**Kick-off: tracked drainage pump robot**

Our flood crews still carry pumps to the water's edge by hand. We want a radio-controlled tracked robot that drives into flooded streets, underpasses and car parks and pumps them out. We will build 60 a year for our depots, and our own mechanics will look after them.

**Pumping**
- 900 m³/h in total against 6 m of head, through our DN250 lay-flat hoses. These have grooved couplings to ISO 6182-12 for 273 mm pipe, 346 mm across.
- It must start in 0.35 m of water on a flat road.
- It must also reach a sump whose edge is 0.8 m ahead of the tracks, and put its inlet 0.25 m below the ground it stands on.
- The water carries silt and rubbish. Nothing over 25 mm may get in.
- An 8-hour shift with no outside power and no refilling.

**Getting there**
- No more than 2.8 t, so that it can go on our trailers.
- Ready to travel, within 3.3 m long, 2.2 m wide and 1.9 m high.
- 2.5 km/h, and a 20 degree ramp.
- Average ground pressure below 35 kPa, for soft verges.
- It wades 0.4 m.
- While it drives over debris, its inlets ride at least 500 mm above the ground.

**Safety and control**
- The operator stands up to 100 m away. A stop command or a lost radio link must stop everything, and nothing may restart by itself.
- Openings must keep fingers from the pump's blades as ISO 13857 asks.
- 24 V electrics, like the rest of our fleet.

**Cost**
Aim for 70,000 euros of parts and labour each. At 60 a year we can't pay off expensive tooling. Processes and suppliers are open.

## Design

**1. What the water and the shift ask for**

Lifting 900 m³/h by 6 m is 14.7 kW of useful work. With losses in blades, hoses and oil, I expect about 45 kW at the engine. Over 8 hours that is 360 kWh. Batteries at 150 Wh/kg would weigh 2.4 t, nearly the whole allowance. So a 75 kW diesel drives one 71 cm³ oil pump, and oil drives the tracks, arms and water pumps. A 23 kW hydraulic motor is also small enough to work under water inside a strainer.

**2. Two pumps, because of the hose**

One large pump would push all the water through one DN250 hose. At 1,000 m³/h and a 262 mm bore that is 5.2 m/s. Two hoses halve the speed and cut friction to about a quarter. I therefore use two axial pumps, each meant for 500 m³/h.

Each hangs outboard, 820 mm from the centre line and 250 mm outside its arm. A pump in line with its arm would hit the arm when laid back. Outboard, the riser lies beside it.

**3. Reaching the sump and still fitting the trailer**

- **Slide, 800 mm.** A fixed arm with this reach would make the robot 3.8 m long. A 90 x 6 square tube slides in a 120 x 5 one instead.
- **Lift, 500 mm.** A 70 x 6 leg slides in a 100 x 6 mast.
- **Tilt, 85 degrees.** Upright, the strainer's foot is only 188 mm off the ground. Raising it to 500 mm would put the riser's mouth at 1.61 m and leave under 0.3 m for a DN250 hose to bend. Tilting lifts the strainer to 645 mm.

Engine and tanks sit towards the rear as counterweight. With both arms out and 130 kg of water, coupling and hose on each pump, the overhang is about 880 kg m about the first roller. The rest, 2,170 kg at about 0.84 m, gives 1,830 kg m. These weights are estimates for level ground. A ramp takes away part of that margin, so the controller runs the tracks only with both arms fully in, because no sensor sees a ramp coming, and a slope sensor on the electrics stand lets the arms out only within 3 degrees of level. Even with all the weight taken as 1.5 m up, about 1,650 kg m then stand against 930. This costs reach on ramps; a wider limit has to be worked out from the weighed robot.

**4. Force at each axis**

| Axis | Needs | Has |
|---|---|---|
| Tracks, both | 10.9 kN on 20 degrees (8.4 slope, 2.5 rolling) | 2 x 1,400 N m / 0.142 m = 19.7 kN |
| Slide | about 3.1 kN of pad friction | 1,963 mm² x 40 bar = 7.85 kN |
| Tilt | about 0.9 kN m (130 kg of water, coupling and hose at 0.68 m, laid back) | 1,257 mm² x 140 bar x 109 mm = 1.9 kN m pulling, 2.1 kN m pushing |
| Lift | 2.0 kN weight, 1.5 friction and back pressure | 490 mm² x 100 bar = 4.9 kN |
| Impeller | 62 N m at 500 m³/h, about 100 N m against a shut hose | 100 N m rated, 118 N m at the pressure limit |

The tilt lever is shortest, 109 mm, at both ends of the working range. At full reach the sliding tube sees 3.0 kN m at the mouth, about 60 MPa, and its acetal pads about 2 MPa on average, with more at their edges because the pump hangs 250 mm to one side. Counterbalance valves on the tilt and lift cylinders hold the masts and pumps if a hose bursts.

**5. When a lowered strainer meets a wall**

The tilt valve opens at 170 bar, which is 2.7 kN at a fully lowered strainer. The mast then swings back through 15 degrees before its crank lands on a stop. If the tracks keep pushing with 10 kN, the S355 leg sees about 300 MPa against a yield of 355. That leaves little in hand, and nothing in the drives holds the push to 10 kN. The tracks' rated 19.7 kN on one strainer would bend it, so with a pump lowered the robot creeps, and one degree of tilt that wasn't asked for stops the tracks. They should stop within 70 mm, of the 230 mm that the strainer can swing; this has to be proved on the first robot before release.

**6. A pump that starts in shallow water**

A motor above the riser would need a long shaft with bearings in silt. I put it below the impeller, which then sits straight on the motor's shaft. The price is height: the blades start about 260 mm above the road.

- **Impeller:** 211 mm in a 212 mm stainless wear ring. 500 m³/h passes its annulus at 5.0 m/s.
- **Seal:** a silicon carbide face seal keeps silt from the motor.
- **Strainer:** slots of 17 mm low down, then 10 and 8 mm nearer the blades; 20 mm holes in the floor. The slots are only 18 mm long, 24.8 mm from corner to corner, because slots of 46 mm would let in flat pieces of up to 49. A third row of 10 mm slots makes up the area that the webs take. The strainer's 0.081 m² costs about 0.39 m of head at full flow (1.71 m/s, discharge factor 0.62).
- **Oil lines:** they leave through a notch open to the rim, so the strainer comes off with the hoses connected. The notch's cover has round holes of 40 and 24 mm for lines of 32 and 17. With the lines in the middle of their holes, no straight gap beside them is over 24 mm (2 x √(20² - 16²)), where square windows of 46 x 40 would leave 40.

**7. Running gear and deck**

Rubber tracks 300 mm wide stand on 1,360 mm. Rollers, idlers, adjusters and drives are bought as for mini-excavators, which serves the cost aim better than our own. The deck's top is at 530 mm, clear of the wading line. The fuel tank holds 116 L.

**8. Hoses that cross three moving axes**

On each side three pump hoses, four cylinder hoses and a cable run forward beside the arm and enter a 22-link drag chain. Lines to mast and pump then hang in a loop under the head, which gives length for the tilt. They climb a bar on the tilt shaft, and the pump's hoses arch behind the mast, with length for the lift.

**9. Stopping safely**

Two stop relays in series feed the valves and the fuel solenoid. Each has its own loop through three stop buttons, the radio receiver and the controller. The loops are fed from the rail that they switch, so a restart needs the transmitter's start key.

**Making it, at 60 a year**

- Frame, arms, masts: S355 hollow section, sawn; laser-cut plate; welded.
- Hood and tanks: 2 and 3 mm sheet, with 5 mm tank floors; laser-cut, folded, welded.
- Pump casing and bracket: A356, sand cast and turned. Impeller: 316, sand cast. Patterns and core boxes are the main tooling.
- Tilt shaft: 42CrMo4, ground and hard chromed.
- Pads and shoes: acetal plate, laser-cut; the pads are then milled.
- Risers: 304 sheet, rolled and welded.
- Bought: engine, hydraulics, running gear, drag chains, controller, radio, slope sensor.

**Assembly**

1. Weld and paint the frame; fit rollers, idlers and drives.
2. Fit engine with oil pump, then cooler, valves, batteries and electrics.
3. Bolt on the tanks, lower the hood, fit the cowl.
4. Bolt on the fixed arms; insert the sliding arms, then pads and scrapers.
5. Build each pump on its leg and mast; hang the masts, pin the cranks and tilt cylinders.
6. Lever on the tracks; fit skirts and hatches.
7. Lay hoses and cables; the belly guard goes on last.

For service, four screws free the strainer. The riser lifts off after its band clamp and guide fork.

**Check against the brief**

- **900 m³/h at 6 m:** missed on a flat road. I estimate 620 m³/h in total in 0.5 m of water, because the pumps must slow down to avoid drawing air. About 900 is expected with the strainers in a sump under 0.5 m, where the top slots lie 0.62 m deep. 1,000 would take 0.8 m over them, which the robot can't find: it wades only 0.5 m, and its arms stay in on ramps. To be tested. For 900 on a flat road in 0.5 m, the strainer must grow forwards and outwards, away from the leg and the hanging hoses, to about 0.12 m² of open area (0.081 x 450 / 310); its shape has to be worked out and the flow tested.
- **DN250 coupling:** met; the riser ends in a grooved 273 mm tail, and the mast stays 180 mm from its axis, past the coupling's 173.
- **Start in 0.35 m:** to be tested; about 190 m³/h a pump expected in 0.3 m.
- **Sump 0.8 m ahead, 0.25 m down:** met; the leg's foot clears the track nose by 919 mm and the strainer's floor goes 278 mm down. The pumps don't prime themselves, so they can't start where the water lies below a dry bank. I have to ask the crews whether they meet such sumps; if they do, the lift needs a longer stroke.
- **Nothing over 25 mm:** met by the floor holes, 20 mm, and the slots, at most 24.8 mm from corner to corner. Not shown beside the oil lines: the straight gap of 24 mm passes 25 once a line sits 0.4 mm off the middle of its hole. The notch's cover needs smaller holes or rubber grommets.
- **8-hour shift:** to be tested; about 105 L is usable, and 45 kW at 220 g/kWh takes 11.8 L/h, which gives just under 9 hours.
- **2.8 t:** 2.5 t estimated, to be weighed.
- **Envelope:** met; 2.99 m long with pumps laid back, about 2.0 m wide over the hoses, 1.66 m high with the exhaust flap open.
- **2.5 km/h:** met by design; 56 rpm x 17 x 52.5 mm = 3.0 km/h.
- **20 degree ramp:** met on torque; grip and balance to be tested.
- **35 kPa:** met at the estimated mass; 24.5 kN / 0.816 m² = 30 kPa on average.
- **Wading 0.4 m:** met by height. The deck is open, so 0.5 m is the limit.
- **Inlets 500 mm up:** met, 645 mm.
- **100 m radio, stop, no restart:** receiver rated for 150 m; range and stop to be tested.
- **ISO 13857:** met; 17, 10 and 8 mm slots lie at least 134, 89 and 75 mm from the blades, where 120, 80 and 20 are asked. The riser's mouth has a grid of 38 mm squares, 0.7 m above them.
- **24 V:** met, two 12 V batteries in series.
- **70,000 euros:** not costed; parts and hours must be priced and added up before release. Standard running gear, cut and folded steel, and sand casting serve it.

The model that follows still has the narrow strainer and the 40 mm holes round the oil lines. Please don't release it for building until both are put right: the strainer holds back the flow on a flat road, and the holes can let in pieces over 25 mm.

design.py (build123d, millimetres) builds the pieces and their assembly, and ends with product, the parts list, where each made piece names the folder of its shop programs. Its other words: bodies: what moves as one, the first standing still; joins: how the copies of a body hold; joints: a tree, each at 0 in the pose drawn; stops: copies that meet at the end of a range; loops: pins that close a linkage; couples: gears, screws, belts and cables; rolls: how it runs on the floor; cables: drawn only; order: each copy with the way it comes from, and how far; show: about six seconds of the product at work; along: threaded on before the wire is fixed; digs: goes into the ground; yearly: how many are made in a year; spec: the ratings, loads, sizes and flows of such a product; drives: what moves each axis; tools: tool points with their payload; tolerances: datums, sizes and fits that matter, by piece. Part 1 of 7:

FILE: design.py
"""Tracked drainage pump robot: diesel-hydraulic, with an axial pump on a sliding, tilting and lifting arm at each side.

The pumps are in front (-x), the left side is -y. Pieces of the track units, tanks and arms have y = 0 on their own
middle plane, those of the masts and pumps have x = y = 0 on their own axis.
"""

import math

from build123d import *


LEFT, RIGHT = -1, 1
SIDES = (LEFT, RIGHT)
CLEAR = {3: 3.4, 4: 4.5, 6: 6.6, 8: 9, 10: 11, 12: 13.5, 16: 17.5}  # clearance holes, ISO 273 medium
WELD_NUT_FLATS, WELD_NUT_H, WELD_NUT_HOLE = 11, 5, 8  # DIN 929 M6
LEAD_IN, WELD_PLAY, SPIGOT_PLAY = 1, 0.3, 0.1

# Track units
TRACK_Y, TRACK_W, TRACK_PITCH = 522, 300, 52.5  # a track runs 24 clear of its skirt and 22 of the frame's rail
TREAD_H, CARCASS_T, CORD_DEPTH = 16, 16, 8
GUIDE_LUG_Y, GUIDE_LUG_H = (16, 38), 24
SPROCKET_AT, SPROCKET_TEETH, SPROCKET_T = (-680, 243), 17, 20
SPROCKET_PITCH_R = SPROCKET_TEETH * TRACK_PITCH / (2 * math.pi)
SPROCKET_ROOT_R, SPROCKET_TIP_R, TOOTH_ROOT_W, TOOTH_TIP_W = SPROCKET_PITCH_R - CORD_DEPTH, 154, 22, 10
SPROCKET_PCD, SPROCKET_SCREWS, DRIVE_HUB_D = 196, 8, 172
DRIVE_SPIGOT_D, DRIVE_PCD, DRIVE_SCREWS, DRIVE_NOSE_R = 165, 192, 8, 113
ROLLER_R, ROLLER_W, ROLLER_RIM_Y, ROLLER_WAIST_R, ROLLER_SINK = 65, 130, 42, 36, 1  # the rollers sink into the rubber
ROLLING_R = ROLLER_R - ROLLER_SINK
ROLLER_Z = TREAD_H + CARCASS_T + ROLLING_R
ROLLER_XS = [-430 + 340 * k for k in range(5)]
IDLER_AT, IDLER_R, IDLER_RIM_W, IDLER_WEB_T, IDLER_HUB_R = (1084, 315), 123, 28, 16, 40
CARRIER_X, CARRIER_LUG_W = 290, 70
WHEEL_SHAFT_D, WHEEL_COLLAR_D, WHEEL_COLLAR_L, WHEEL_THREAD_L = 40, 62, 15, 30  # the collars carry the floating seals
BEAM_W, BEAM_H, BEAM_WALL, BEAM_X, BEAM_TOP = 140, 80, 5, (-510, 915), 255
OUTER_PLATE_T, INNER_PLATE_T = 10, 15
SIDE_PLATE_X, SIDE_PLATE_Z, SIDE_PLATE_HORN = (-515, 985), (44, 245), (-440, -375, 325)
WEAR_STRIP_W, WEAR_STRIP_T = 36, 6
WEAR_STRIP_BOLTS = [(-450 + 198 * k, SIDE_PLATE_Z[0] + WEAR_STRIP_W / 2) for k in range(8)]
GUIDE_SIZE, GUIDE_WALL, GUIDE_X = 80, 4, (760, 865)  # the idler goes 50 in, to fit the track, and 30 out
SHANK_SIZE, SHANK_WALL, SHANK_X = 70, 5, (740, 915)
YOKE_T, YOKE_TOP, YOKE_END_R, YOKE_W = 15, 350, 50, BEAM_W + 1
SLIDEWAY_X, SLIDEWAY_H = 1050, 40  # the side plates reach under the idler, and its yoke slides on their edges
KEEPER_X, KEEPER_Z, KEEPER_T = (965, 1040), (210, 270), 8  # they guide the yoke sideways
DRIVE_RIB_X, DRIVE_RIB_W, DRIVE_RIB_T, DRIVE_RIB_Z = -605, (25, 70), 12, 63  # above and below the sprocket's axis
ABUTMENT_T, ABUTMENT_W, ADJUSTER_BOLT_Y = 15, 140, 53
ADJUSTER_Z = BEAM_TOP + GUIDE_SIZE / 2

# Frame and deck
DECK_Z, DECK_T, DECK_X, DECK_Y = 530, 5, (-870, 1485), 696
DECK_NOSE_X, DECK_NOSE_Y, DECK_FLANGE_H, DECK_FLANGE_X, FLANGE_HOLE_D = -965, 430, 55, (-860, 1425), 12
DECK_WINDOW_X, DECK_WINDOW_Y, DECK_HOSE_HOLE = (470, 930), 150, (-70, 210, 170, 100)
CROSS_W, CROSS_H, CROSS_WALL, CROSS_XS, CROSS_Y = 120, 80, 5, (-205, 430), TRACK_Y + 60
RAIL_W, RAIL_H, RAIL_WALL, RAIL_X, RAIL_Y = 100, 150, 4, (-840, 1440), 300
BEARER_W, BEARER_H, BEARER_WALL, BEARER_XS, BEARER_Y = 80, 40, 4, (-790, -485, 280, 760, 1390), 670
NUT_PLATE_SIZE, NUT_PLATE_T, NUT_BAR_W, NUT_BAR_T = 30, 8, 25, 10  # tapped backing of the deck and its flanges
ENGINE_BEARER_XS = (460, 1065)  # beside the engine's mounts
RAIL_Z = BEAM_TOP + CROSS_H
BUMPER_T, BUMPER_LIP, EYE_T, EYE_R, EYE_HOLE, EYE_REACH = 8, 8, 15, 38, 36, 45
BELLY_T, BELLY_W, BELLY_Z, BELLY_X, BELLY_LAP, BELLY_BOLT_YS = 5, 570, 186, (-765, -590), 22, (-210, -70, 70, 210)  # guard of the travel motors' lines
SKIRT_T, SKIRT_TOP, SKIRT_BOTTOM = 4, 528, 260
SKIRT_FRONT = [(-880, SKIRT_TOP), (-862, 490), (-770, 380), (-750, 342), (-560, 342), (-460, SKIRT_BOTTOM)]
SKIRT_REAR = [(1070, SKIRT_BOTTOM), (1240, 280), (1318, 280), (1472, 495), (1490, 500), (1490, SKIRT_TOP)]
ARCH_R, ARCH_Z, ARCH_XS = 207, 182, [-460 + 510 * k for k in range(4)]
HUB_ARCH_R = 108
SKIRT_BOLTS = [(-840 + 250 * k, 497) for k in range(10)]
MUDGUARD_T, MUDGUARD_L, MUDGUARD_W, MUDGUARD_LIP, MUDGUARD_AT, MUDGUARD_ANGLE = 3, 246, 324, 45, (1342, 282), 54

# Tanks
TANK_Y, TANK_W, TANK_T, TANK_FLOOR_T = 563, 274, 3, 5
TANK_X, TANK_TOP, TANK_KNEE_Z, TANK_SHOULDER_X = (712, 1437), 1230, 870, 1060
TANK_FLOOR_X, TANK_BOLT_XS, TANK_BOLT_Y, BAFFLE_X = (675, 1485), (692, 1462), 50, 1070
TANK_Z = DECK_Z + TANK_FLOOR_T
TANK_OUTLINE = [(TANK_X[1], TANK_Z), (TANK_X[1], TANK_TOP), (TANK_SHOULDER_X, TANK_TOP), (TANK_X[0], TANK_KNEE_Z), (TANK_X[0], TANK_Z)]
FILTER_X, FILTER_RING_D, FILTER_HOLE_D, FILTER_PCD, FILTER_RING_T = 1200, 170, 112, 146, 12
FILLER_X, FILLER_HOLE_D, TANK_LUG_X, TANK_LUG_T = 1378, 64, 835, 8
GAUGE_Y, GAUGE_ZS, GUARD_Y, GUARD_L = 112, (800, 1180), 84, 58
BOSS_D, BOSS_H, BOSS_PITCH, PORT_Z, SECOND_PORT_Y = 30, 12, 1.5, 690, 70  # ports M12 x 1.5
FUEL_FEED_Z, TANK_DRAIN_Z = 565, 553
LEAK_BOSS_D, LEAK_PORT_D, LEAK_PORT_Y = 40, 22, -70  # M22 x 1.5, for the oil pump's case drain
SUCTION_D, SUCTION_WALL, SUCTION_Z, SUCTION_R = 60, 3, 600, 90
SOCKET_D, SOCKET_L = 70, 100
SUCTION_PATH = [(722, -TANK_Y), (510, -TANK_Y), (510, -293), (330, -293)]

# Hood and cowl
PANEL_T, HOOD_Y, HOOD_X, HOOD_NOSE, ROOF_Z, EAVE_Z = 2, 420, (-960, 1120), 24, 1463, 1409
RIDGE_X, ROOF_SLOPE, EAVE_END_X = -280, 8, -615
HOOD_FOOT_W, HOOD_FOOT_XS, HOOD_BOLT_XS, HOOD_BOLT_Y = 26, ((-850, 300), (595, 668)), (-700, -290, 100, 632), 435  # the hood lifts off between the chain trays
HOSE_ARCH_X, HOSE_ARCH_Z, HOSE_ARCH_R = 451, 700, 125
TRIM_T, TRIM_LAP = 2, 8  # edge trim
ACCESS_Y, ACCESS_Z, ACCESS_SCREW_ZS = 335, (570, 1180), (600, 875, 1150)  # opening to batteries and electrics
HATCH_X, HATCH_Z, HATCH_LAP, HATCH_GAP = (-762, -166), (855, 1299), 24, 2
HATCH_SCREW_ZS, HATCH_SCREW_INSET, HATCH_RAIL_W = (935, 1275), 16, 60  # the lower screws lie between the drag chain's runs
DOOR_X, DOOR_Z, DOOR_GAP, DOOR_RETURN, DOOR_RANGE = (-55, 665), (868, 1308), 3, 16, 100
STRUT_L, STRUT_DROP, STRUT_INSET, STRUT_SEAT_X, STRUT_SHOULDER, STRUT_BOSS_D = 365, 78, 27, -40, 10, 16  # gas strut
DOOR_RAIL_SIZE, DOOR_RAIL_WALL, DOOR_RAIL_DROP, DOOR_LUG_T = 20, 2, 42, 6  # they lead the strut's force to the hinges
HINGE_XS, HINGE_W, HINGE_LEAF, HINGE_T, HINGE_SCREW = (45, 565), 72, 36, 8, (22, 23)
LATCH_Z, LATCH_SIZE, LATCH_SCREW_X = 903, (110, 38), 66
STOP_SIZE, STOP_T, STOP_LAP = (660, 28), 3, 10
POST_SIZE, POST_WALL, POST_XS, POST_Z = 40, 3, (-110, 1120), (534, 1400)
COWL_X, COWL_KNEE_Z, COWL_TOP_X, COWL_SCREW_ZS = (1122, 1470), 1310, 1412, (1250, 1340)
COWL_TAB_W, COWL_TAB_T, RADIATOR_CAP_Y = 26, 8, 100
HAND_HOLE_AT, HAND_HOLE_D, HAND_LID_D, HAND_LID_PCD = (1250, RADIATOR_CAP_Y), 120, 170, 146
BULKHEAD_GAP, FOAM_W, FOAM_T = 6, 20, 9  # behind the cooler
CLEAT_SIZE, CLEAT_WALL, CLEAT_L, CLEAT_SCREW_YS, CLEAT_SCREW_Z = 30, 4, 600, (-270, 0, 270), 18
SLOT_SIZE, SLOT_PITCH = (200, 16), (225, 30)
LAMP_Y, LAMP_Z, AERIAL_AT, STACK_AT, STACK_D = 250, 1270, (1010, -335), (930, 262), 76
STOP_BUTTON_AT, ISOLATOR_AT, PANEL_HOLE_D, RETURN_HOLE = (1267, 1375), (1185, 1365), 22.3, (1295, 50)
DOOR_MID = sum(DOOR_X) / 2
HINGE_Z = DOOR_Z[1] - DOOR_GAP / 2
EAVE_L = (ROOF_Z - EAVE_Z) * math.sqrt(2) - PANEL_T
ROOF_Y = HOOD_Y - (ROOF_Z - EAVE_Z) + 1
ROOF_FALL = math.tan(math.radians(ROOF_SLOPE))
BROW_Z = ROOF_Z - ROOF_FALL * (RIDGE_X - HOOD_X[0])
EAVE_MEETS_X = RIDGE_X - (ROOF_Z - EAVE_Z + 1) / ROOF_FALL

# Arms
ARM_Y, ARM_Z, SLIDE_STROKE = 570, 600, 800
ARM_SIZE, ARM_WALL, ARM_X, ARM_CAP_T = 120, 5, (-920, 440), 10
RAM_SIZE, RAM_WALL, RAM_X = 90, 6, (-990, 420)
ARM_PAD_SIZE, ARM_PAD_T, ARM_PUCK_T, ARM_PAD_SCREW_Y = (70, 64), 9.7, 9.25, 18  # as wide as the tube's flats, against roll; 0.3 of play a side at the mouth, 0.75 in the raw bore
PAD_RAMP, BEAD_GROOVE, PUCK_HOLE_D = 1, (16, 2), 10.5  # the groove clears the weld bead inside the outer tube: wide, deep
INSERT_D, INSERT_L, INSERT_HOLE_D = 7, 6, 6.9  # M6, in the pads
SCRAPER_T, SCRAPER_GRIP, SCRAPER_PLATE_T, SCRAPER_PLATE_GAP = 3, 0.3, 2, 1.5  # at the mouths of arms and masts
SCRAPER_SCREW_Z, SCRAPER_HOLE_L = 3.6, 14  # in the pads' ends, from their backs
ARM_PAD_INSET, ARM_PAD_SCREWS = ARM_PAD_SIZE[0] / 2, [(0, s * ARM_PAD_SCREW_Y) for s in SIDES]
FOOT_SIZE, FOOT_T, FOOT_XS, FOOT_BOLTS = (250, 190), 10, (-485, 280), (190, 156)
SLIDE_Z, SLIDE_PIN_X, SLIDE_BARREL_X, SLIDE_EYE_W = 752, -1065, (-817, 210), 24  # the eye floats 3.5 each way on its pin
STANCHION_XS, STANCHION_W, STANCHION_T, STANCHION_Y, STANCHION_BOLTS = (-697, 111), 76, 12, 38, (40, 76)
TRAY_Z, TRAY_T, TRAY_X, TRAY_W, TRAY_LIP, CHAIN_Y = 828, 2, (-800, 160), 164, 18, 40
SEAT_SIZE, SEAT_T, SEAT_SCREW = (135, 140), 6, (-68, 35)
CHAIN_W, CHAIN_H, CHAIN_PITCH, CHAIN_SWING, CHAIN_START_X, CHAIN_ENDS_X = 150, 50, 56, 33, -735, (-765, -955)
LINKS_BELOW, LINKS_BENT, LINKS_ABOVE, CHAIN_SLOPE, CHAIN_SAG = 7, 5, 10, 4, 1
CHEEK_T, HEAD_TOP, HEAD_POST_X, HEAD_CAP_T = 10, 1205, (-1190, -1110), 6
SHELF_Z, SHELF_T, SHELF_X, JUNCTION_AT = 990, 8, -925, (-1005, 15)
BEACON_X, POLE_D, POLE_L = -1220, 20, 145

# Tilt
TILT_AT, TILT_RANGE, TILT_GIVE = (-1040, ARM_Z), 85, 15  # a strainer that meets an obstacle swings back by the give, against the tilt valve
SHAFT_D, SHAFT_PLAY, BUSH_OD, BUSH_L, TRUNNION_D, TRUNNION_Y = 60, 0.1, 65, 40, 95, 35  # the chrome takes half of the play
TILT_SEAL_OD, TILT_SEAL_W, TILT_SEAL_SEAT, TILT_SEAL_GRIP = 80, 8, 9, 0.2  # DIN 3760
GREASE_HOLE_D, GREASE_ROW = 5, 10  # the rows of holes lie this far from a bush's ends
TRUNNION_L, TRUNNION_NIPPLE_Z = BUSH_L + 2 * TILT_SEAL_SEAT, TILT_SEAL_SEAT + BUSH_L - GREASE_ROW
CRANK_R, CRANK_T, CRANK_HUB_D, CRANK_ROOT_R, CRANK_END_R, CROSS_PIN_D, CROSS_PIN_Y = 148, 12, 90, 59, 30, 20, 16
CRANK_STOP_SIZE, CRANK_STOP_LEVERS = 30, (130, 80)  # the crank's flanks land on two bars between the head's cheeks
PIN_D, PIN_PLAY, EYE_D, EYE_W, EYE_BUSH_OD, PIN_BOSS_D, TILT_TOP_AT = 25, 0.2, 50, 30, 28, 45, (-1150, 1165)
TILT_CLOSED, TILT_STROKE = 455, 250  # at the crank's stops the piston has 14 and 10 to spare
TILT_PAD_X, TILT_PAD_H, TILT_VALVE_SIZE, TILT_VALVE_SCREWS = 278, 36, (76, 50, 36), (60, 36)  # the valve is flanged on the barrel
PIN_UNDERSIZE, LEG_PIN_UNDERSIZE = 0.1, 0.05  # as turned; the chrome takes half of the first, the rest is its play in the bush
PIN_END_PLAY, SHIM_T = 1.5, 1  # shim rings, picked at assembly, take up what welding leaves of the end play
CIRCLIPS = {25: (23.9, 1.2, 3, 4.4), 16: (15.2, 1, 2.2, 3.7)}  # DIN 471: groove, thickness, width, lug
CRANK_PIN_AT = (TILT_AT[0] - CRANK_R * math.cos(math.radians(TILT_RANGE / 2)), TILT_AT[1] - CRANK_R * math.sin(math.radians(TILT_RANGE / 2)))

# Masts
PUMP_X, MAST_X, PUMP_Y, LIFT_STROKE = -1255, -1025, 820, 500  # mast and head stay 180 from the riser's axis, to let the hose's coupling (346 across) pass
MAST_SIZE, MAST_WALL, MAST_Z, MAST_CAP_T = 100, 6, (476, 1200), 10
SADDLE_X, SADDLE_Z, SADDLE_T = (-60, 50), (520, 640), 12
MAST_PAD_SIZE, MAST_PAD_T, LEG_PUCK_T, MAST_PAD_SCREW_Y, LEG_PUCK_SCREW_X = (50, 46), 8.7, 8.25, 15, 13  # 0.3 of play a side at the mouth, 0.75 in the raw bore
MAST_PAD_INSET, MAST_PAD_SCREWS, LEG_PUCK_SCREWS = MAST_PAD_SIZE[0] / 2, [(0, s * MAST_PAD_SCREW_Y) for s in SIDES], [(s * LEG_PUCK_SCREW_X, 0) for s in SIDES]
HOSE_BAR_W, HOSE_BAR_T, HOSE_BAR_Y, HOSE_BAR_TOP, HOSE_CLIP_ZS = 84, 6, 734, 960, (800, 930)
LEG_SIZE, LEG_WALL, LEG_Z, LEG_FOOT_T = 70, 6, (365, 1195), 8
LIFT_PIN_D, LIFT_PIN_HOLE, LIFT_PIN_Z, LIFT_EYE_W, VALVE_SCREW_Y = 16, 16.25, 415, 46, 28  # gland and eye stay 6 a side clear of the leg
LIFT_FLANGE_SIZE, LIFT_FLANGE_T, LIFT_SCREWS, MAST_CAP_HOLE = 86, 20, (64, 64), 60  # the cylinder hangs from the mast's cap
COLLAR_Z, COLLAR_T, COLLAR_D, COLLAR_GAP, SHOE_T, SHOE_PLAY, SHOE_W, SHOE_BACK, WASHER_T = 1146, 8, 298, 8, 12, 1.5, 154, 20, 3
SHOE_SCREWS = [(x, s * 64) for x in (-86, -67) for s in SIDES]  # from the mast's axis
FRONT_SHOE_SIZE, FRONT_SHOE_SCREWS = (36, 80), [(-71, s * 24) for s in SIDES]
SHOE_HOLE_D = 10  # the shoe is set on the mast, 2 each way
MAST_OFFSET, MAST_TOP = MAST_X - PUMP_X, MAST_Z[1] + MAST_CAP_T

# Pumps
STRAINER_D, STRAINER_T, STRAINER_Z, STRAINER_FLOOR_T = 270, 3, (222, 446), 4
STRAINER_SCREW_BEARINGS, STRAINER_LUG_SIZE, STRAINER_LUG_T = (54, 126), (16, 22), 12  # to either side of the ports, between the casing's screws
PORT_NOTCH_W, PORT_NOTCH_Z, PORT_COVER_Z, PORT_COVER_ARC, PORT_COVER_BEARING, PORT_COVER_PLAY = 138, 262, 250, 70, 18, 0.5
SOLE_R, SOLE_H, SOLE_TURN = 108, 34, 20
STRAINER_SLOT_L, STRAINER_ROWS, STRAINER_COLUMNS = 18, [*(242 + 22 * k for k in range(4)), *(326 + 16 * k for k in range(4))], 37  # no slot is over 25 from corner to corner
STRAINER_SLOT_WS = (17, 17, 17, 17, 10, 10, 10, 8)  # narrower toward the blades, which ISO 13857 wants 120, 80 and 20 behind them
FLOOR_HOLE_D, FLOOR_RINGS, SOLE_LAND_R = 20, ((232, 28), (182, 22), (132, 16), (82, 10), (32, 4)), 36  # pitch circles and holes
PORT_ANGLE, PORT_Y, MOTOR_PORT_Z, ELBOW_REACH, DRAIN_PORT_Z = 36, 45, 285, 200, 362
FLANGE_D, FLANGE_T, PUMP_PCD, PUMP_SCREWS, PUMP_SEAT_T = 272, 14, 250, 10, 12
BRACKET_Z = STRAINER_Z[1] + PUMP_SEAT_T
CASING_Z, CASING_D, CASING_BORE, CASING_FLARE_Z, OUTLET_BORE = (BRACKET_Z + FLANGE_T, 650), 232, 212, 606, 236
V_FLANGE_D, V_FLANGE_T, V_FLANGE_SLOPE = 284, 7, 0.2
TEST_POINT_Z = 575
BOWL_D, BOWL_Z, THROAT_D, THROAT_Z, RIBS, RIB_T, RIB_FILLET = 232, 406, 208, 416, 5, 9, 3  # the bracket's bell mouth reaches down into the strainer
WEAR_RING_D, WEAR_RING_Z, WEAR_RING_GRIP = 220, (438, 506), 0.08
MOTOR_Z, MOTOR_PILOT_D, MOTOR_PCD, MOTOR_SHAFT_D, MOTOR_SHAFT_Z = 390, 80, 103, 25, (398, 458)  # ISO 3019-2
HUB_D, HUB_GRIP_L, HUB_TOP = 120, 12, 438
SLEEVE_D, FACE_SEAL_D, SEAL_SEAT_Z, SEAL_ROOM_D, SEAL_GRIP = 40, 58, (403, 412), 68, 0.08  # EN 12756
KEY_W, KEY_H, KEY_DEPTH, KEY_L = 8, 7, 4, 50  # DIN 6885
IMPELLER_D, IMPELLER_HUB_D, IMPELLER_Z = 211, 96, (442, 506)
BLADES, BLADE_Z, BLADE_WRAP, BLADE_LEADS = 4, 450, 72, (160, 300)  # the lead grows from the nose to the tail
BLADE_T, BLADE_NOSE_T, BLADE_TAIL_T, BLADE_FILLET = (14, 9), 3, (7.5, 6), 3.5  # along the axis, at root and tip; the tail is as thin as the steel will run
RING_CORD, RING_GROOVE, OUTLET_CORD, OUTLET_REBATE = 2, (2.65, 1.5), 3, (4, 2.3)  # O-rings; groove and rebate: wide, deep
NOSE_D, NOSE_T, NOSE_RING_D, BONDED_SEAL_T = 60, 8, 34, 1
HUB_TUBE_Z, HUB_TUBE_T = IMPELLER_Z[1] + 4, 2
VANES, VANE_T, VANE_Z, VANE_KNEE_Z, VANE_ANGLE = 5, 3, (626, 700), 648, 50
CONE_D, CONE_Z, CONE_TAPER_L, CONE_HOLLOW = 90, (630, 790), 85, (74, 66)
RISER_D, RISER_T, RISER_FOOT_H, RISER_TOP, TAIL_L, TAIL_BEAD_D = 273, 3, 24, 1300, 100, 281
TAIL_WAISTS, TAIL_SHOULDER_Z, TAIL_BORE = ((0, 21), (30, 44)), 53, 262
TAIL_SEAT_L, TAIL_GROOVE_W, TAIL_GROOVE_D = 15.9, 12.7, 268.3  # grooved end DN250, ISO 6182-12
GRID_T, GRID_HOLE, GRID_PITCH, GRID_RIM = 6, 38, 43, 6
HOOP_ZS, HOOP_W, HOOP_T = (700, 738, 790), 12, 3

# Power unit and electrics
ENGINE_X, CRANK_Z, MOUNT_XS, MOUNT_Y, MOUNT_H, ENGINE_FOOT_T = 300, 800, (400, 1000), 215, 50, 12
BELL_D, BELL_SPIGOT_D, BELL_PCD, BELL_SCREWS, ADAPTER_T, ADAPTER_SPIGOT_H = 451, 409.5, 428.6, 12, 20, 4  # SAE 3
OIL_PUMP_PILOT_D, OIL_PUMP_SQUARE = 127, 114.5  # SAE C, four bolts
STACK_Z, STACK_WALL, STACK_HOLE_D, UPSTAND_WALL, UPSTAND_H = (1340, 1560), 2, 113, 4, 20  # the hole leaves the stack room to sway with the engine
STORM_COLLAR_D, STORM_COLLAR_Z, FLAP_PIVOT, FLAP_RANGE = 160, 1480, (-52, 8), 75  # the pivot from the middle of the stack's mouth
FAN_Z, COOLER_X, COOLER_HALF, COOLER_TOP, COOLER_BOLTS = 960, 1270, (40, 335), 1330, (130, 440)
BULKHEAD_X = COOLER_X + COOLER_HALF[0] + BULKHEAD_GAP
VALVE_X, VALVE_Y, VALVE_BOLTS, SECTION_ZS = -290, 270, (164, 100), [600 + 60 * k for k in range(5)]
BATTERY_X, BATTERY_SIZE, BATTERY_BOLT_Y, STRAP_W, STRAP_T = -735, (330, 172, 215), 200, 40, 3
BATTERY_PAD_T, BATTERY_PAD_SQUEEZE, BATTERY_POST = 4, 0.8, (135, 18, 20)  # post: from the middle, across, high
STAND_X, STAND_Y, STAND_Z, STAND_T, STAND_FOOT, STAND_BOLT_XS = (-900, -560), 270, 900, 3, 40, (-865, -595)
BOX_AT, BOX_SIZE, BOX_SCREWS, BOX_WALL, LID_T = (-790, -130), (190, 230, 80), (166, 206), 3, 6
BOARD_SIZE, BOARD_T, BOARD_HOLES, BOARD_RISE = (100, 180), 2, (64, 166), 14
GLAND_YS, GLAND_Z = (-80, -51, -21, 17, 50, 80), 21  # lamps, stop buttons, radio, controller, supply, fuel solenoid
CONTROLLER_AT, CONTROLLER_SCREWS, RECEIVER_AT, RECEIVER_SCREWS, RECEIVER_PLUG_X = (-810, 125), (120, 170), (-640, 215), 80, 20
SENSOR_AT, SENSOR_SCREWS, SENSOR_H, SENSOR_SOCKET_H = (-650, 5), 40, 30, 12  # slope sensor


# Modelling helpers

LOW = (Align.CENTER, Align.CENTER, Align.MIN)
SUB = Mode.SUBTRACT


def aim(at, way=(0, 0, 1), x_dir=None):
    """A place at a point, with z along way."""
    return Location(Plane(at, x_dir=x_dir, z_dir=way))


def block(x, y, z, mode=Mode.ADD):
    """A box between two values of each coordinate."""
    with Locations((sum(x) / 2, sum(y) / 2, sum(z) / 2)):
        Box(*(abs(b - a) for a, b in (x, y, z)), mode=mode)


def round_bar(d, start, end, mode=Mode.ADD):
    """A cylinder from one point to another."""
    way = Vector(end) - Vector(start)
    with Locations(aim(start, way)):
        Cylinder(d / 2, way.length, align=LOW, mode=mode)


def window(u, v, radius=0, mode=Mode.ADD):
    """A rectangle between two values of each sketch coordinate."""
    with Locations((sum(u) / 2, sum(v) / 2)):
        if radius:
            RectangleRounded(abs(u[1] - u[0]), abs(v[1] - v[0]), radius, mode=mode)
        else:
            Rectangle(abs(u[1] - u[0]), abs(v[1] - v[0]), mode=mode)


def holes(d, points):
    """Round holes in the sketch."""
    with Locations(*points):
        Circle(d / 2, mode=SUB)


def ring_of(pcd, count, start=0):
    """Points on a pitch circle."""
    return [(pcd / 2 * math.cos(a), pcd / 2 * math.sin(a)) for a in (math.radians(start + 360 * k / count) for k in range(count))]


def corners(size, at=(0, 0)):
    """The corners of a rectangle."""
    return [(at[0] + i * size[0] / 2, at[1] + j * size[1] / 2) for i in SIDES for j in SIDES]


def half_section(points):
    """The (radius, z) outline of a round piece, to revolve about z."""
    with BuildSketch(Plane.XZ, mode=Mode.PRIVATE) as section:
        Polygon(*points, align=None)
    return section.sketch


def folded(points, t, plane, radius=None):
    """Section of a folded sheet: the points run along one face, with the metal on their left."""
    face = [Vector(*p) for p in points]
    ways = [(b - a).normalized() for a, b in zip(face, face[1:])]
    left = [Vector(-w.Y, w.X) for w in ways]
    mitres = [left[0], *((m + n) / (1 + m.dot(n)) for m, n in zip(left, left[1:])), left[-1]]
    back = [p + m * t for p, m in zip(face, mitres)]
    with BuildSketch(plane, mode=Mode.PRIVATE) as section:
        Polygon(*face, *back[::-1], align=None)
        for p, q, u, v in zip(face[1:], back[1:], ways, ways[1:]):
            outside, inside = (p, q) if u.cross(v).Z > 0 else (q, p)
            fillet(section.vertices().sort_by_distance(outside)[0], (radius or t) + t)
            fillet(section.vertices().sort_by_distance(inside)[0], radius or t)
    return section.sketch


def box_section(w, h, wall, plane):
    """Cold-formed hollow section, EN 10219."""
    with BuildSketch(plane, mode=Mode.PRIVATE) as section:
        RectangleRounded(w, h, 2 * wall)
        RectangleRounded(w - 2 * wall, h - 2 * wall, wall, mode=SUB)
    return section.sketch


def sawn_tube(w, h, wall, length):
    """A hollow section along x from x = 0, w wide and h high."""
    with BuildPart() as tube:
        extrude(box_section(w, h, wall, Plane.YZ), length)
    return tube.part


def span(pair):
    return pair[1] - pair[0]


def track_runs():
    """For each wheel in turn: centre, radius, and the angles at which the track meets and leaves it."""
    wheels = [(SPROCKET_AT, SPROCKET_ROOT_R), ((ROLLER_XS[0], ROLLER_Z), ROLLING_R), ((ROLLER_XS[-1], ROLLER_Z), ROLLING_R), (IDLER_AT, IDLER_R)]
    leaves = [math.atan2(b[1] - a[1], b[0] - a[0]) - math.acos((r - s) / math.dist(a, b)) for (a, r), (b, s) in zip(wheels, wheels[1:] + wheels[:1])]
    return [(Vector(*c), r, leaves[k - 1], leaves[k - 1] + (leaves[k] - leaves[k - 1]) % math.tau) for k, (c, r) in enumerate(wheels)]


def track_line(depth):
    """The closed line that lies depth outside the wheels, from the top of the sprocket on."""
    arcs = [[c + Vector(math.cos(a), math.sin(a)) * (r + depth) for a in (start, (start + end) / 2, end)] for c, r, start, end in track_runs()]
    return Wire([edge for arc, after in zip(arcs, arcs[1:] + arcs[:1]) for edge in (Edge.make_three_point_arc(*arc), Edge.make_line(arc[2], after[0]))])


TOP_RUN_ANGLE = track_runs()[0][2]
CARRIER_AT = (CARRIER_X, SPROCKET_AT[1] + (SPROCKET_ROOT_R - ROLLING_R - (CARRIER_X - SPROCKET_AT[0]) * math.cos(TOP_RUN_ANGLE)) / math.sin(TOP_RUN_ANGLE))
AXLES_AT = [*((x, ROLLER_Z) for x in ROLLER_XS), CARRIER_AT, IDLER_AT]
TRACK_LINKS = round(track_line(CORD_DEPTH).length / TRACK_PITCH)


# Frame

def make_track_beam():
    return sawn_tube(BEAM_W, BEAM_H, BEAM_WALL, span(BEAM_X))


def make_cross_beam():
    return sawn_tube(CROSS_W, CROSS_H, CROSS_WALL, 2 * CROSS_Y)


def make_frame_rail():
    return sawn_tube(RAIL_W, RAIL_H, RAIL_WALL, span(RAIL_X))


def make_deck_bearer():
    return sawn_tube(BEARER_W, BEARER_H, BEARER_WALL, 2 * BEARER_Y)


def make_engine_bearer():
    return sawn_tube(BEARER_W, BEARER_H, BEARER_WALL, 2 * RAIL_Y + RAIL_W)


def side_plate(t, drive):
    (front, rear), (bottom, top), (horn_x, horn_foot_x, horn_z) = SIDE_PLATE_X, SIDE_PLATE_Z, SIDE_PLATE_HORN
    with BuildPart() as plate:
        with BuildSketch(Plane.XZ) as outline:
            Polygon((front, bottom + 45), (front + 45, bottom), (rear - 25, bottom), (rear, bottom + 35), (rear, top - SLIDEWAY_H - SLIDEWAY_X + rear),
                    (SLIDEWAY_X, top - SLIDEWAY_H), (SLIDEWAY_X, top), (horn_foot_x, top), (horn_x, horn_z), (front, horn_z), align=None)
            fillet(outline.vertices(), 12)
            with Locations((CARRIER_X, (CARRIER_AT[1] + top) / 2 - 10)):
                SlotCenterToCenter(CARRIER_AT[1] - top + 20, CARRIER_LUG_W, rotation=90)
            if drive:  # the nose that carries the travel drive
                with Locations(SPROCKET_AT):
                    Circle(DRIVE_NOSE_R)
                Polygon((SPROCKET_AT[0], SPROCKET_AT[1] - DRIVE_NOSE_R), (front + 20, bottom + 35), (front + 20, horn_z), (SPROCKET_AT[0], SPROCKET_AT[1] + DRIVE_NOSE_R), align=None)
                with Locations(SPROCKET_AT):
                    Circle((DRIVE_SPIGOT_D + WELD_PLAY) / 2, mode=SUB)
                    holes(CLEAR[12], ring_of(DRIVE_PCD, DRIVE_SCREWS, 22.5))
            else:
                holes(8, WEAR_STRIP_BOLTS)
            holes(CLEAR[12], AXLES_AT[:-1])
        extrude(amount=t / 2, both=True)
    return plate.part


def make_outer_side_plate():
    return side_plate(OUTER_PLATE_T, drive=False)


def make_inner_side_plate():
    return side_plate(INNER_PLATE_T, drive=True)


def make_wear_strip():
    """Along the outer side plate's lower edge, where stones ride in on the track."""
    (front, z), (rear, _), r = WEAR_STRIP_BOLTS[0], WEAR_STRIP_BOLTS[-1], WEAR_STRIP_W / 2
    with BuildPart() as strip:
        with BuildSketch(Plane.XZ):
            window((front - r, rear + r), (z - r, z + r), 10)
            holes(CLEAR[8], WEAR_STRIP_BOLTS)
        extrude(amount=WEAR_STRIP_T / 2, both=True)
    return strip.part


def make_drive_rib():
    """Two make a channel of the inner side plate, from the drive's flange to the cross beam; the plate lies at -y."""
    (ends, middle), rear = DRIVE_RIB_W, CROSS_XS[0] - CROSS_W / 2
    with BuildPart() as rib:
        with BuildSketch():
            Polygon((DRIVE_RIB_X, 0), (rear, 0), (rear, ends), (SIDE_PLATE_HORN[0], middle), (BEAM_X[0] - 45, middle), (DRIVE_RIB_X, ends), align=None)
        extrude(amount=DRIVE_RIB_T / 2, both=True)
    return rib.part


BELLY_FRONT_X, BELLY_BOLT_Z, BELLY_BOLT_X, BELLY_REAR_Z = RAIL_X[0] - BUMPER_T, RAIL_Z + 15, CROSS_XS[0] - 25, BEAM_TOP - NUT_PLATE_T


def make_bumper():
    with BuildPart() as bumper:
        with BuildSketch(Plane.YZ):
            RectangleRounded(2 * (RAIL_Y + BUMPER_LIP) + RAIL_W, RAIL_H + 2 * BUMPER_LIP, 10)
            holes(10, [(s * RAIL_Y, 15 - RAIL_H / 2) for s in SIDES])  # drains of the rails
            holes(8, [(y, BELLY_BOLT_Z - RAIL_Z - RAIL_H / 2) for y in BELLY_BOLT_YS])  # the front one carries the belly guard
        extrude(amount=BUMPER_T / 2, both=True)
    return bumper.part


def make_belly_guard():
    """A skid from the bumper to the first cross beam, under the travel motors' valves and lines; silt leaves by its open sides."""
    line = [(BELLY_BOLT_X + BELLY_LAP, BELLY_REAR_Z), (BELLY_BOLT_X - 2 * BELLY_LAP, BELLY_REAR_Z), (BELLY_X[1], BELLY_Z), (BELLY_X[0], BELLY_Z),
            (BELLY_FRONT_X, BELLY_BOLT_Z - 1.5 * BELLY_LAP), (BELLY_FRONT_X, BELLY_BOLT_Z + BELLY_LAP)]
    with BuildPart() as guard:
        extrude(folded(line, BELLY_T, Plane.XZ, 2 * BELLY_T), BELLY_W / 2, both=True)
        for y in BELLY_BOLT_YS:
            round_bar(CLEAR[10], (BELLY_FRONT_X, y, BELLY_BOLT_Z), (BELLY_FRONT_X - BELLY_T, y, BELLY_BOLT_Z), SUB)
            round_bar(CLEAR[10], (BELLY_BOLT_X, y, BELLY_REAR_Z), (BELLY_BOLT_X, y, BELLY_REAR_Z - BELLY_T), SUB)
    return guard.part


def make_tow_eye():
    with BuildPart() as eye:
        with BuildSketch(Plane.XZ):
            window((0, EYE_REACH), (-EYE_R, EYE_R))
            with Locations((EYE_REACH, 0)):
                Circle(EYE_R)
                Circle(EYE_HOLE / 2, mode=SUB)
        extrude(amount=EYE_T / 2, both=True)
    return eye.part


ARM_BOLTS = [p for s in SIDES for x in FOOT_XS for p in corners(FOOT_BOLTS, (x, s * ARM_Y))]
TANK_BOLTS = [(x, s * TANK_Y + j * TANK_BOLT_Y) for s in SIDES for x in TANK_BOLT_XS for j in SIDES]
MOUNTS = [(x, s * MOUNT_Y) for s in SIDES for x in MOUNT_XS]
COOLER_FEET = corners(COOLER_BOLTS, (COOLER_X, 0))
HOOD_BOLTS = [(x, s * HOOD_BOLT_Y) for s in SIDES for x in HOOD_BOLT_XS]
VALVE_FEET = [p for s in SIDES for p in corners(VALVE_BOLTS, (VALVE_X, s * VALVE_Y))]
STAND_BOLTS = [(x, s * (STAND_Y + STAND_FOOT - 16)) for s in SIDES for x in STAND_BOLT_XS]
BATTERY_BOLTS = [(BATTERY_X, s * BATTERY_BOLT_Y) for s in SIDES]
BACKED_BOLTS = HOOD_BOLTS + VALVE_FEET + STAND_BOLTS + BATTERY_BOLTS


def make_deck():
    low, flat = DECK_Z - DECK_FLANGE_H, DECK_Y - 2.5 * DECK_T
    with BuildPart() as deck:
        section = folded([(DECK_Y, low), (DECK_Y, DECK_Z), (-DECK_Y, DECK_Z), (-DECK_Y, low)], DECK_T, Plane.YZ.offset(DECK_FLANGE_X[0]), 1.5 * DECK_T)
        extrude(section, span(DECK_FLANGE_X), dir=(1, 0, 0))
        with BuildSketch(Plane.XY.offset(DECK_Z)):
            window(DECK_X, (-flat + 5, flat - 5), 5)
            window((DECK_NOSE_X, 0), (-DECK_NOSE_Y, DECK_NOSE_Y), 30)
        extrude(amount=-DECK_T)
        with BuildSketch(Plane.XY.offset(DECK_Z)):
            window(DECK_WINDOW_X, (-DECK_WINDOW_Y, DECK_WINDOW_Y), 30)  # under the sump
            with Locations(*[(DECK_HOSE_HOLE[0], s * DECK_HOSE_HOLE[1]) for s in SIDES]):
                RectangleRounded(*DECK_HOSE_HOLE[2:], 30)
            for d, points in ((CLEAR[12], ARM_BOLTS + MOUNTS), (CLEAR[10], TANK_BOLTS + COOLER_FEET), (CLEAR[8], BACKED_BOLTS)):
                with Locations(*points):
                    Circle(d / 2)
        extrude(amount=-DECK_T, mode=SUB)
        with BuildSketch(Plane.XZ):
            with Locations(*SKIRT_BOLTS):
                Circle(FLANGE_HOLE_D / 2)
        extrude(amount=DECK_Y, both=True, mode=SUB)
    return deck.part


def make_nut_plate():
    with BuildPart() as plate:
        with BuildSketch():
            RectangleRounded(NUT_PLATE_SIZE, NUT_PLATE_SIZE, 3)
            holes(8, [(0, 0)])
        extrude(amount=NUT_PLATE_T)
    return plate.part


def make_nut_bar():
    """Takes a skirt's bolts."""
    with BuildPart() as bar:
        with BuildSketch(Plane.XZ):
            window((SKIRT_BOLTS[0][0] - NUT_BAR_W / 2, SKIRT_BOLTS[-1][0] + NUT_BAR_W / 2), (-NUT_BAR_W / 2, NUT_BAR_W / 2))
            holes(10, [(x, 0) for x, _ in SKIRT_BOLTS])
        extrude(amount=NUT_BAR_T / 2, both=True)
    return bar.part


def make_skirt():
    with BuildPart() as skirt:
        with BuildSketch(Plane.XZ):
            Polygon(*SKIRT_FRONT, *SKIRT_REAR, align=None)
            holes(2 * ARCH_R, [(x, ARCH_Z) for x in ARCH_XS])
            holes(2 * HUB_ARCH_R, [SPROCKET_AT])
            holes(CLEAR[10], SKIRT_BOLTS)
        extrude(amount=SKIRT_T / 2, both=True)
    return skirt.part


def make_mudguard():
    half = MUDGUARD_W / 2
    with BuildPart() as guard:
        extrude(folded([(-half, MUDGUARD_LIP), (-half, 0), (half, 0), (half, MUDGUARD_LIP)], MUDGUARD_T, Plane.YZ), MUDGUARD_L, dir=(1, 0, 0))
    return guard.part


def make_cowl_cleat():
    with BuildPart() as cleat:
        with BuildSketch(Plane.XZ):
            Polygon((0, 0), (CLEAT_SIZE, 0), (CLEAT_SIZE, CLEAT_WALL), (CLEAT_WALL, CLEAT_WALL), (CLEAT_WALL, CLEAT_SIZE), (0, CLEAT_SIZE), align=None)
        extrude(amount=CLEAT_L / 2, both=True)
        for y in CLEAT_SCREW_YS:
            round_bar(WELD_NUT_HOLE, (0, y, CLEAT_SCREW_Z), (CLEAT_WALL, y, CLEAT_SCREW_Z), SUB)
    return cleat.part


# Running gear

def make_sprocket():
    with BuildPart() as sprocket:
        with BuildSketch():
            Circle(SPROCKET_ROOT_R)
            with PolarLocations(0, SPROCKET_TEETH):
                root = SPROCKET_ROOT_R - 2
                Polygon((root, -TOOTH_ROOT_W / 2), (SPROCKET_TIP_R, -TOOTH_TIP_W / 2), (SPROCKET_TIP_R, TOOTH_TIP_W / 2), (root, TOOTH_ROOT_W / 2), align=None)
            Circle((DRIVE_HUB_D + SPIGOT_PLAY) / 2, mode=SUB)
            holes(CLEAR[10], ring_of(SPROCKET_PCD, SPROCKET_SCREWS))
        extrude(amount=SPROCKET_T / 2, both=True)
    return sprocket.part


def make_yoke_guide():
    return sawn_tube(GUIDE_SIZE, GUIDE_SIZE, GUIDE_WALL, span(GUIDE_X))


def make_yoke_shank():
    return sawn_tube(SHANK_SIZE, SHANK_SIZE, SHANK_WALL, span(SHANK_X))


def make_yoke_bridge():
    with BuildPart() as bridge:
        with BuildSketch(Plane.YZ):
            window((-YOKE_W / 2, YOKE_W / 2), (KEEPER_Z[1] + 3, YOKE_TOP - 5), 3)
            window((-GUIDE_SIZE / 2 - 5, GUIDE_SIZE / 2 + 5), (BEAM_TOP + 2, ADJUSTER_Z), 3)
            holes(CLEAR[12], [(0, ADJUSTER_Z)])
        extrude(amount=YOKE_T)
    return bridge.part


def make_yoke_arm():
    """Its lower edge slides on the side plate."""
    (x, z), root, sole = IDLER_AT, SHANK_X[1] - 8, SIDE_PLATE_Z[1]
    with BuildPart() as arm:
        with BuildSketch(Plane.XZ):
            with Locations(IDLER_AT):
                Circle(YOKE_END_R)
            Polygon((root, sole), (x, sole), (x + 0.6 * YOKE_END_R, z - 0.8 * YOKE_END_R), (x, z + YOKE_END_R), (root, YOKE_TOP), align=None)
            holes(CLEAR[16], [IDLER_AT])
        extrude(amount=OUTER_PLATE_T / 2, both=True)
    return arm.part


def make_yoke_keeper():
    with BuildPart() as keeper:
        with BuildSketch(Plane.XZ):
            window(KEEPER_X, KEEPER_Z, 8)
        extrude(amount=KEEPER_T / 2, both=True)
    return keeper.part


def make_abutment():
    with BuildPart() as plate:
        with BuildSketch(Plane.YZ):
            RectangleRounded(ABUTMENT_W, GUIDE_SIZE - 10, 5)
            holes(12, [(s * ADJUSTER_BOLT_Y, 0) for s in SIDES])
        extrude(amount=ABUTMENT_T)
    return plate.part


# Tanks

def make_tank_floor():
    with BuildPart() as floor:
        with BuildSketch():
            window(TANK_FLOOR_X, (-TANK_W / 2, TANK_W / 2), 8)
            holes(CLEAR[10], [(x, s * TANK_BOLT_Y) for x in TANK_BOLT_XS for s in SIDES])
        extrude(amount=TANK_FLOOR_T)
    return floor.part


def make_tank_side():
    with BuildPart() as side:
        with BuildSketch(Plane.XZ) as outline:
            Polygon(*TANK_OUTLINE, align=None)
            fillet(outline.vertices().filter_by_position(Axis.Y, TANK_KNEE_Z, TANK_TOP), 2 * TANK_T)
        extrude(amount=TANK_T / 2, both=True)
    return side.part


TANK_PORTS = {LEFT: [(0, PORT_Z), (SECOND_PORT_Y, PORT_Z)], RIGHT: [(0, PORT_Z), (0, FUEL_FEED_Z)]}  # case drains; fuel return and feed


def tank_shell(side):
    front, rear = TANK_X
    with BuildPart() as shell:
        extrude(folded(TANK_OUTLINE, TANK_T, Plane.XZ), TANK_W / 2 - TANK_T, both=True)
        round_bar(FILLER_HOLE_D, (FILLER_X, 0, TANK_TOP), (FILLER_X, 0, TANK_TOP - TANK_T), SUB)
        for y, z in (*((side * GAUGE_Y, z) for z in GAUGE_ZS), (0, TANK_DRAIN_Z)):
            round_bar(14, (rear, y, z), (rear - TANK_T, y, z), SUB)
        for y, z in TANK_PORTS[side]:
            round_bar(14, (front, y, z), (front + TANK_T, y, z), SUB)
        if side == LEFT:
            round_bar(LEAK_PORT_D + 2, (front, LEAK_PORT_Y, PORT_Z), (front + TANK_T, LEAK_PORT_Y, PORT_Z), SUB)
            round_bar(SUCTION_D + WELD_PLAY, (front, 0, SUCTION_Z), (front + TANK_T, 0, SUCTION_Z), SUB)
            round_bar(FILTER_HOLE_D + 2, (FILTER_X, 0, TANK_TOP), (FILTER_X, 0, TANK_TOP - TANK_T), SUB)
    return shell.part


def make_oil_tank_shell():
    return tank_shell(LEFT)


def make_fuel_tank_shell():
    return tank_shell(RIGHT)


def make_tank_baffle():
    with BuildPart() as baffle:
        with BuildSketch(Plane.YZ):
            window((TANK_T - TANK_W / 2, TANK_W / 2 - TANK_T), (0, 420))
            holes(80, [(0, 0)])
        extrude(amount=TANK_T)
    return baffle.part


def tank_boss(d, port):
    with BuildPart() as boss:
        revolve(half_section([(port / 2, 0), (d / 2, 0), (d / 2, BOSS_H - LEAD_IN), (d / 2 - LEAD_IN, BOSS_H), (port / 2, BOSS_H)]), Axis.Z)
    return boss.part


def make_tank_boss():
    return tank_boss(BOSS_D, 12)


def make_leak_oil_boss():
    return tank_boss(LEAK_BOSS_D, LEAK_PORT_D)


def make_tank_lug():
    slope = (TANK_TOP - TANK_KNEE_Z) / (TANK_SHOULDER_X - TANK_X[0])
    with BuildPart() as lug:
        with BuildSketch(Plane.XZ) as outline:
            Polygon((0, 0), (-70, 0), (-70, -70 * slope), align=None)
            fillet(outline.vertices().sort_by_distance((-70, 0, 0))[0], 22)
            holes(22, [(-48, -22)])
        extrude(amount=TANK_LUG_T / 2, both=True)
    return lug.part


def make_gauge_guard():
    half, lip = (TANK_TOP - TANK_Z) / 2 - 4, TANK_W / 2 - GUARD_Y - TANK_T
    with BuildPart() as guard:
        extrude(folded([(lip, half), (0, half), (0, -half), (lip, -half)], TANK_T, Plane.YZ), GUARD_L, dir=(1, 0, 0))
    return guard.part


def make_filter_ring():
    with BuildPart() as ring:
        with BuildSketch():
            Circle(FILTER_RING_D / 2)
            Circle(FILTER_HOLE_D / 2, mode=SUB)
            holes(8, ring_of(FILTER_PCD, 4, 45))
        extrude(amount=FILTER_RING_T)
    return ring.part


def make_suction_pipe():
    with BuildPart() as pipe:
        with BuildLine() as path:
            FilletPolyline(*SUCTION_PATH, radius=SUCTION_R)
        with BuildSketch(Plane(SUCTION_PATH[0], z_dir=(-1, 0, 0))):
            Circle(SUCTION_D / 2)
            Circle(SUCTION_D / 2 - SUCTION_WALL, mode=SUB)
        sweep(path=path.line)
    return pipe.part


def make_suction_socket():
    """Stiffens the tank's wall and carries the suction pipe, to which its outer end is welded all round."""
    with BuildPart() as socket:
        revolve(sleeve(SOCKET_D, SUCTION_D + WELD_PLAY, SOCKET_L), Axis.Z)
    return socket.part


# Hood and cowl

WALL_Y = HOOD_Y - PANEL_T

WALL_FOOT_Z = DECK_Z + 2 * PANEL_T
EAVE = [(-WALL_Y, EAVE_Z), (-WALL_Y + EAVE_L * math.sqrt(0.5), EAVE_Z + EAVE_L * math.sqrt(0.5))]
LEFT_WALL = Plane.XZ.offset(WALL_Y)
HATCH_SCREW_XS = (HATCH_X[0] + HATCH_SCREW_INSET, HATCH_X[1] - HATCH_SCREW_INSET)
HATCH_SCREWS = [(x, z) for x in HATCH_SCREW_XS for z in HATCH_SCREW_ZS]
HAND_LID_SCREWS = [(HAND_HOLE_AT[0] + x, HAND_HOLE_AT[1] + y) for x, y in ring_of(HAND_LID_PCD, 3, 60)]
FIXED_LEAF_SCREWS = [(x + s * HINGE_SCREW[0], HINGE_Z + HINGE_SCREW[1]) for x in HINGE_XS for s in SIDES]
DOOR_LEAF_SCREWS = [(x + s * HINGE_SCREW[0], HINGE_Z - HINGE_SCREW[1]) for x in HINGE_XS for s in SIDES]
LATCH_SCREWS = [(DOOR_MID + s * LATCH_SCREW_X, LATCH_Z) for s in SIDES]
COWL_TAB_X = POST_XS[1] + POST_SIZE / 2
COWL_SCREW_X = COWL_TAB_X + COWL_TAB_W / 2
ACCESS_SCREWS = [(s * (ACCESS_Y + HATCH_LAP / 2), z) for s in SIDES for z in ACCESS_SCREW_ZS]


def make_left_hood_side():
    front, rear, wall_top = HOOD_X[0] + HOOD_NOSE + 1, HOOD_X[1], EAVE_Z - 1
    with BuildPart() as side:
        with BuildSketch(LEFT_WALL):
            Polygon((front, WALL_FOOT_Z), (rear, WALL_FOOT_Z), (rear, wall_top), (EAVE_MEETS_X, wall_top), (front, BROW_Z + ROOF_FALL * HOOD_NOSE), align=None)
        extrude(amount=PANEL_T, dir=(0, -1, 0))
        extrude(folded([(-WALL_Y, wall_top - 10), *EAVE], PANEL_T, Plane.YZ.offset(EAVE_END_X)), rear - EAVE_END_X, dir=(1, 0, 0))
        for start, end in HOOD_FOOT_XS:
            foot = [(-HOOD_Y - HOOD_FOOT_W, DECK_Z), (-WALL_Y, DECK_Z), (-WALL_Y, WALL_FOOT_Z + 10)]
            extrude(folded(foot, PANEL_T, Plane.YZ.offset(start)), end - start, dir=(1, 0, 0))
        with BuildSketch(Plane((0, *EAVE[0]), x_dir=(1, 0, 0), z_dir=(0, -1, 1))):  # the eave runs out under the sloping roof
            Polygon((RIDGE_X, EAVE_L), (EAVE_END_X, EAVE_L), (EAVE_END_X, EAVE_L - math.sqrt(2) * ROOF_FALL * (RIDGE_X - EAVE_END_X)), align=None)
        extrude(amount=2 * PANEL_T, both=True, mode=SUB)
        with BuildSketch(LEFT_WALL):
            window(HATCH_X, HATCH_Z, 4)
            window(DOOR_X, DOOR_Z, 2)
            with Locations((HOSE_ARCH_X, (HOSE_ARCH_Z + DECK_Z) / 2)):
                SlotCenterToCenter(HOSE_ARCH_Z - DECK_Z, 2 * HOSE_ARCH_R, rotation=90)
            with Locations(*FIXED_LEAF_SCREWS):
                Circle(CLEAR[6] / 2)
        extrude(amount=PANEL_T, mode=SUB)
        for x in HOOD_BOLT_XS:
            round_bar(10, (x, -HOOD_BOLT_Y, DECK_Z), (x, -HOOD_BOLT_Y, DECK_Z + PANEL_T), SUB)
    return side.part


def make_right_hood_side():
    with BuildPart() as side:
        add(mirror(make_left_hood_side(), Plane.XZ, mode=Mode.PRIVATE))
    return side.part


def make_hood_roof():
    front, rear = HOOD_X
    half = [(front - 1, HOOD_Y - HOOD_NOSE - 1), (front + HOOD_NOSE, HOOD_Y), (EAVE_MEETS_X, HOOD_Y), (RIDGE_X - 8, ROOF_Y), (rear, ROOF_Y)]
    with BuildPart() as roof:
        extrude(folded([(front, BROW_Z), (RIDGE_X, ROOF_Z), (rear, ROOF_Z)], PANEL_T, Plane.XZ), HOOD_Y, both=True)
        with BuildSketch():
            Polygon(*half, *[(x, -y) for x, y in half[::-1]], align=None)
            holes(STACK_HOLE_D, [STACK_AT])
            holes(12.5, [AERIAL_AT])
        extrude(amount=2 * ROOF_Z, dir=(0, 0, 1), mode=Mode.INTERSECT)
    return roof.part


def make_roof_upstand():  # keeps the roof's water from the stack's hole
    with BuildPart() as upstand:
        with BuildSketch():
            Circle(STACK_HOLE_D / 2 + UPSTAND_WALL)
            Circle(STACK_HOLE_D / 2, mode=SUB)
        extrude(amount=UPSTAND_H)
    return upstand.part


def make_hood_front():
    x, y = HOOD_X[0], HOOD_Y - 1
    with BuildPart() as panel:
        section = folded([(x + HOOD_NOSE, y), (x, y - HOOD_NOSE), (x, HOOD_NOSE - y), (x + HOOD_NOSE, -y)], PANEL_T, Plane.XY.offset(DECK_Z))
        extrude(section, BROW_Z - DECK_Z, dir=(0, 0, 1))
        with BuildSketch(Plane.YZ.offset(x)):  # service opening, lamps and stop button
            window((-ACCESS_Y, ACCESS_Y), ACCESS_Z, 15)
            with Locations(*ACCESS_SCREWS):
                Circle(WELD_NUT_HOLE / 2)
            with Locations(*[(s * LAMP_Y, LAMP_Z) for s in SIDES]):
                Circle(12.5 / 2)
            with Locations((0, LAMP_Z)):
                Circle(PANEL_HOLE_D / 2)
        extrude(amount=PANEL_T, mode=SUB)
    return panel.part


def make_inlet_panel():  # comes off for the batteries, fuses and controller
    with BuildPart() as panel:
        with BuildSketch(Plane.YZ):
            window((-ACCESS_Y - HATCH_LAP, ACCESS_Y + HATCH_LAP), (ACCESS_Z[0] - HATCH_LAP, ACCESS_Z[1] + HATCH_LAP), 8)
            holes(CLEAR[8], ACCESS_SCREWS)
            with Locations((0, sum(ACCESS_Z) / 2)), GridLocations(*SLOT_PITCH, 3, 19):
                SlotOverall(*SLOT_SIZE, mode=SUB)
        extrude(amount=PANEL_T)
    return panel.part


def make_hood_post():
    return sawn_tube(POST_SIZE, POST_SIZE, POST_WALL, span(POST_Z))


def make_cowl_tab():
    with BuildPart() as tab:
        with BuildSketch(Plane.XZ):
            window((COWL_TAB_X, COWL_TAB_X + COWL_TAB_W), (COWL_SCREW_ZS[0] - COWL_TAB_W / 2, COWL_SCREW_ZS[1] + COWL_TAB_W / 2))
            holes(6, [(COWL_SCREW_X, z) for z in COWL_SCREW_ZS])
        extrude(amount=COWL_TAB_T / 2, both=True)
    return tab.part


STRUT_BOSS_L = STRUT_SEAT_X - POST_XS[0] - POST_SIZE / 2


def make_strut_boss():
    with BuildPart() as boss:
        Cylinder(STRUT_BOSS_D / 2, STRUT_BOSS_L, align=LOW)
        round_bar(5, (0, 0, STRUT_BOSS_L), (0, 0, STRUT_BOSS_L - 14), SUB)
    return boss.part


def make_door_rail():
    return sawn_tube(DOOR_RAIL_SIZE, DOOR_RAIL_SIZE, DOOR_RAIL_WALL, 2 * (DOOR_MID - STRUT_SEAT_X))


def make_door_lug():
    """About the strut's screw; the door's skin lies at +y, and the upper end closes the rail."""
    r = DOOR_RAIL_SIZE / 2
    with BuildPart() as lug:
        with BuildSketch(Plane.YZ) as outline:
            window((-r, r), (-r, STRUT_DROP - DOOR_RAIL_DROP + r))
            fillet(outline.vertices().sort_by_distance((-r, -r, 0))[0], r)
            holes(5, [(0, 0)])
        extrude(amount=DOOR_LUG_T / 2, both=True)
    return lug.part


def make_hood_tie():
    return sawn_tube(POST_SIZE, POST_SIZE, POST_WALL, 2 * (WALL_Y - POST_SIZE))


def make_hatch():
    """Lies flush in its opening, on two rails, and comes off outward."""
    with BuildPart() as hatch:
        with BuildSketch(Plane.XZ):
            window((HATCH_X[0] + HATCH_GAP, HATCH_X[1] - HATCH_GAP), (HATCH_Z[0] + HATCH_GAP, HATCH_Z[1] - HATCH_GAP), 3)
            holes(CLEAR[8], HATCH_SCREWS)
        extrude(amount=PANEL_T / 2, both=True)
    return hatch.part


def make_hatch_rail():
    with BuildPart() as rail:
        with BuildSketch(Plane.XZ):
            window((-HATCH_RAIL_W / 2, HATCH_RAIL_W / 2), (HATCH_Z[0] - STOP_LAP, HATCH_Z[1] + STOP_LAP), 3)
            holes(WELD_NUT_HOLE, [(0, z) for z in HATCH_SCREW_ZS])
        extrude(amount=STOP_T / 2, both=True)
    return rail.part
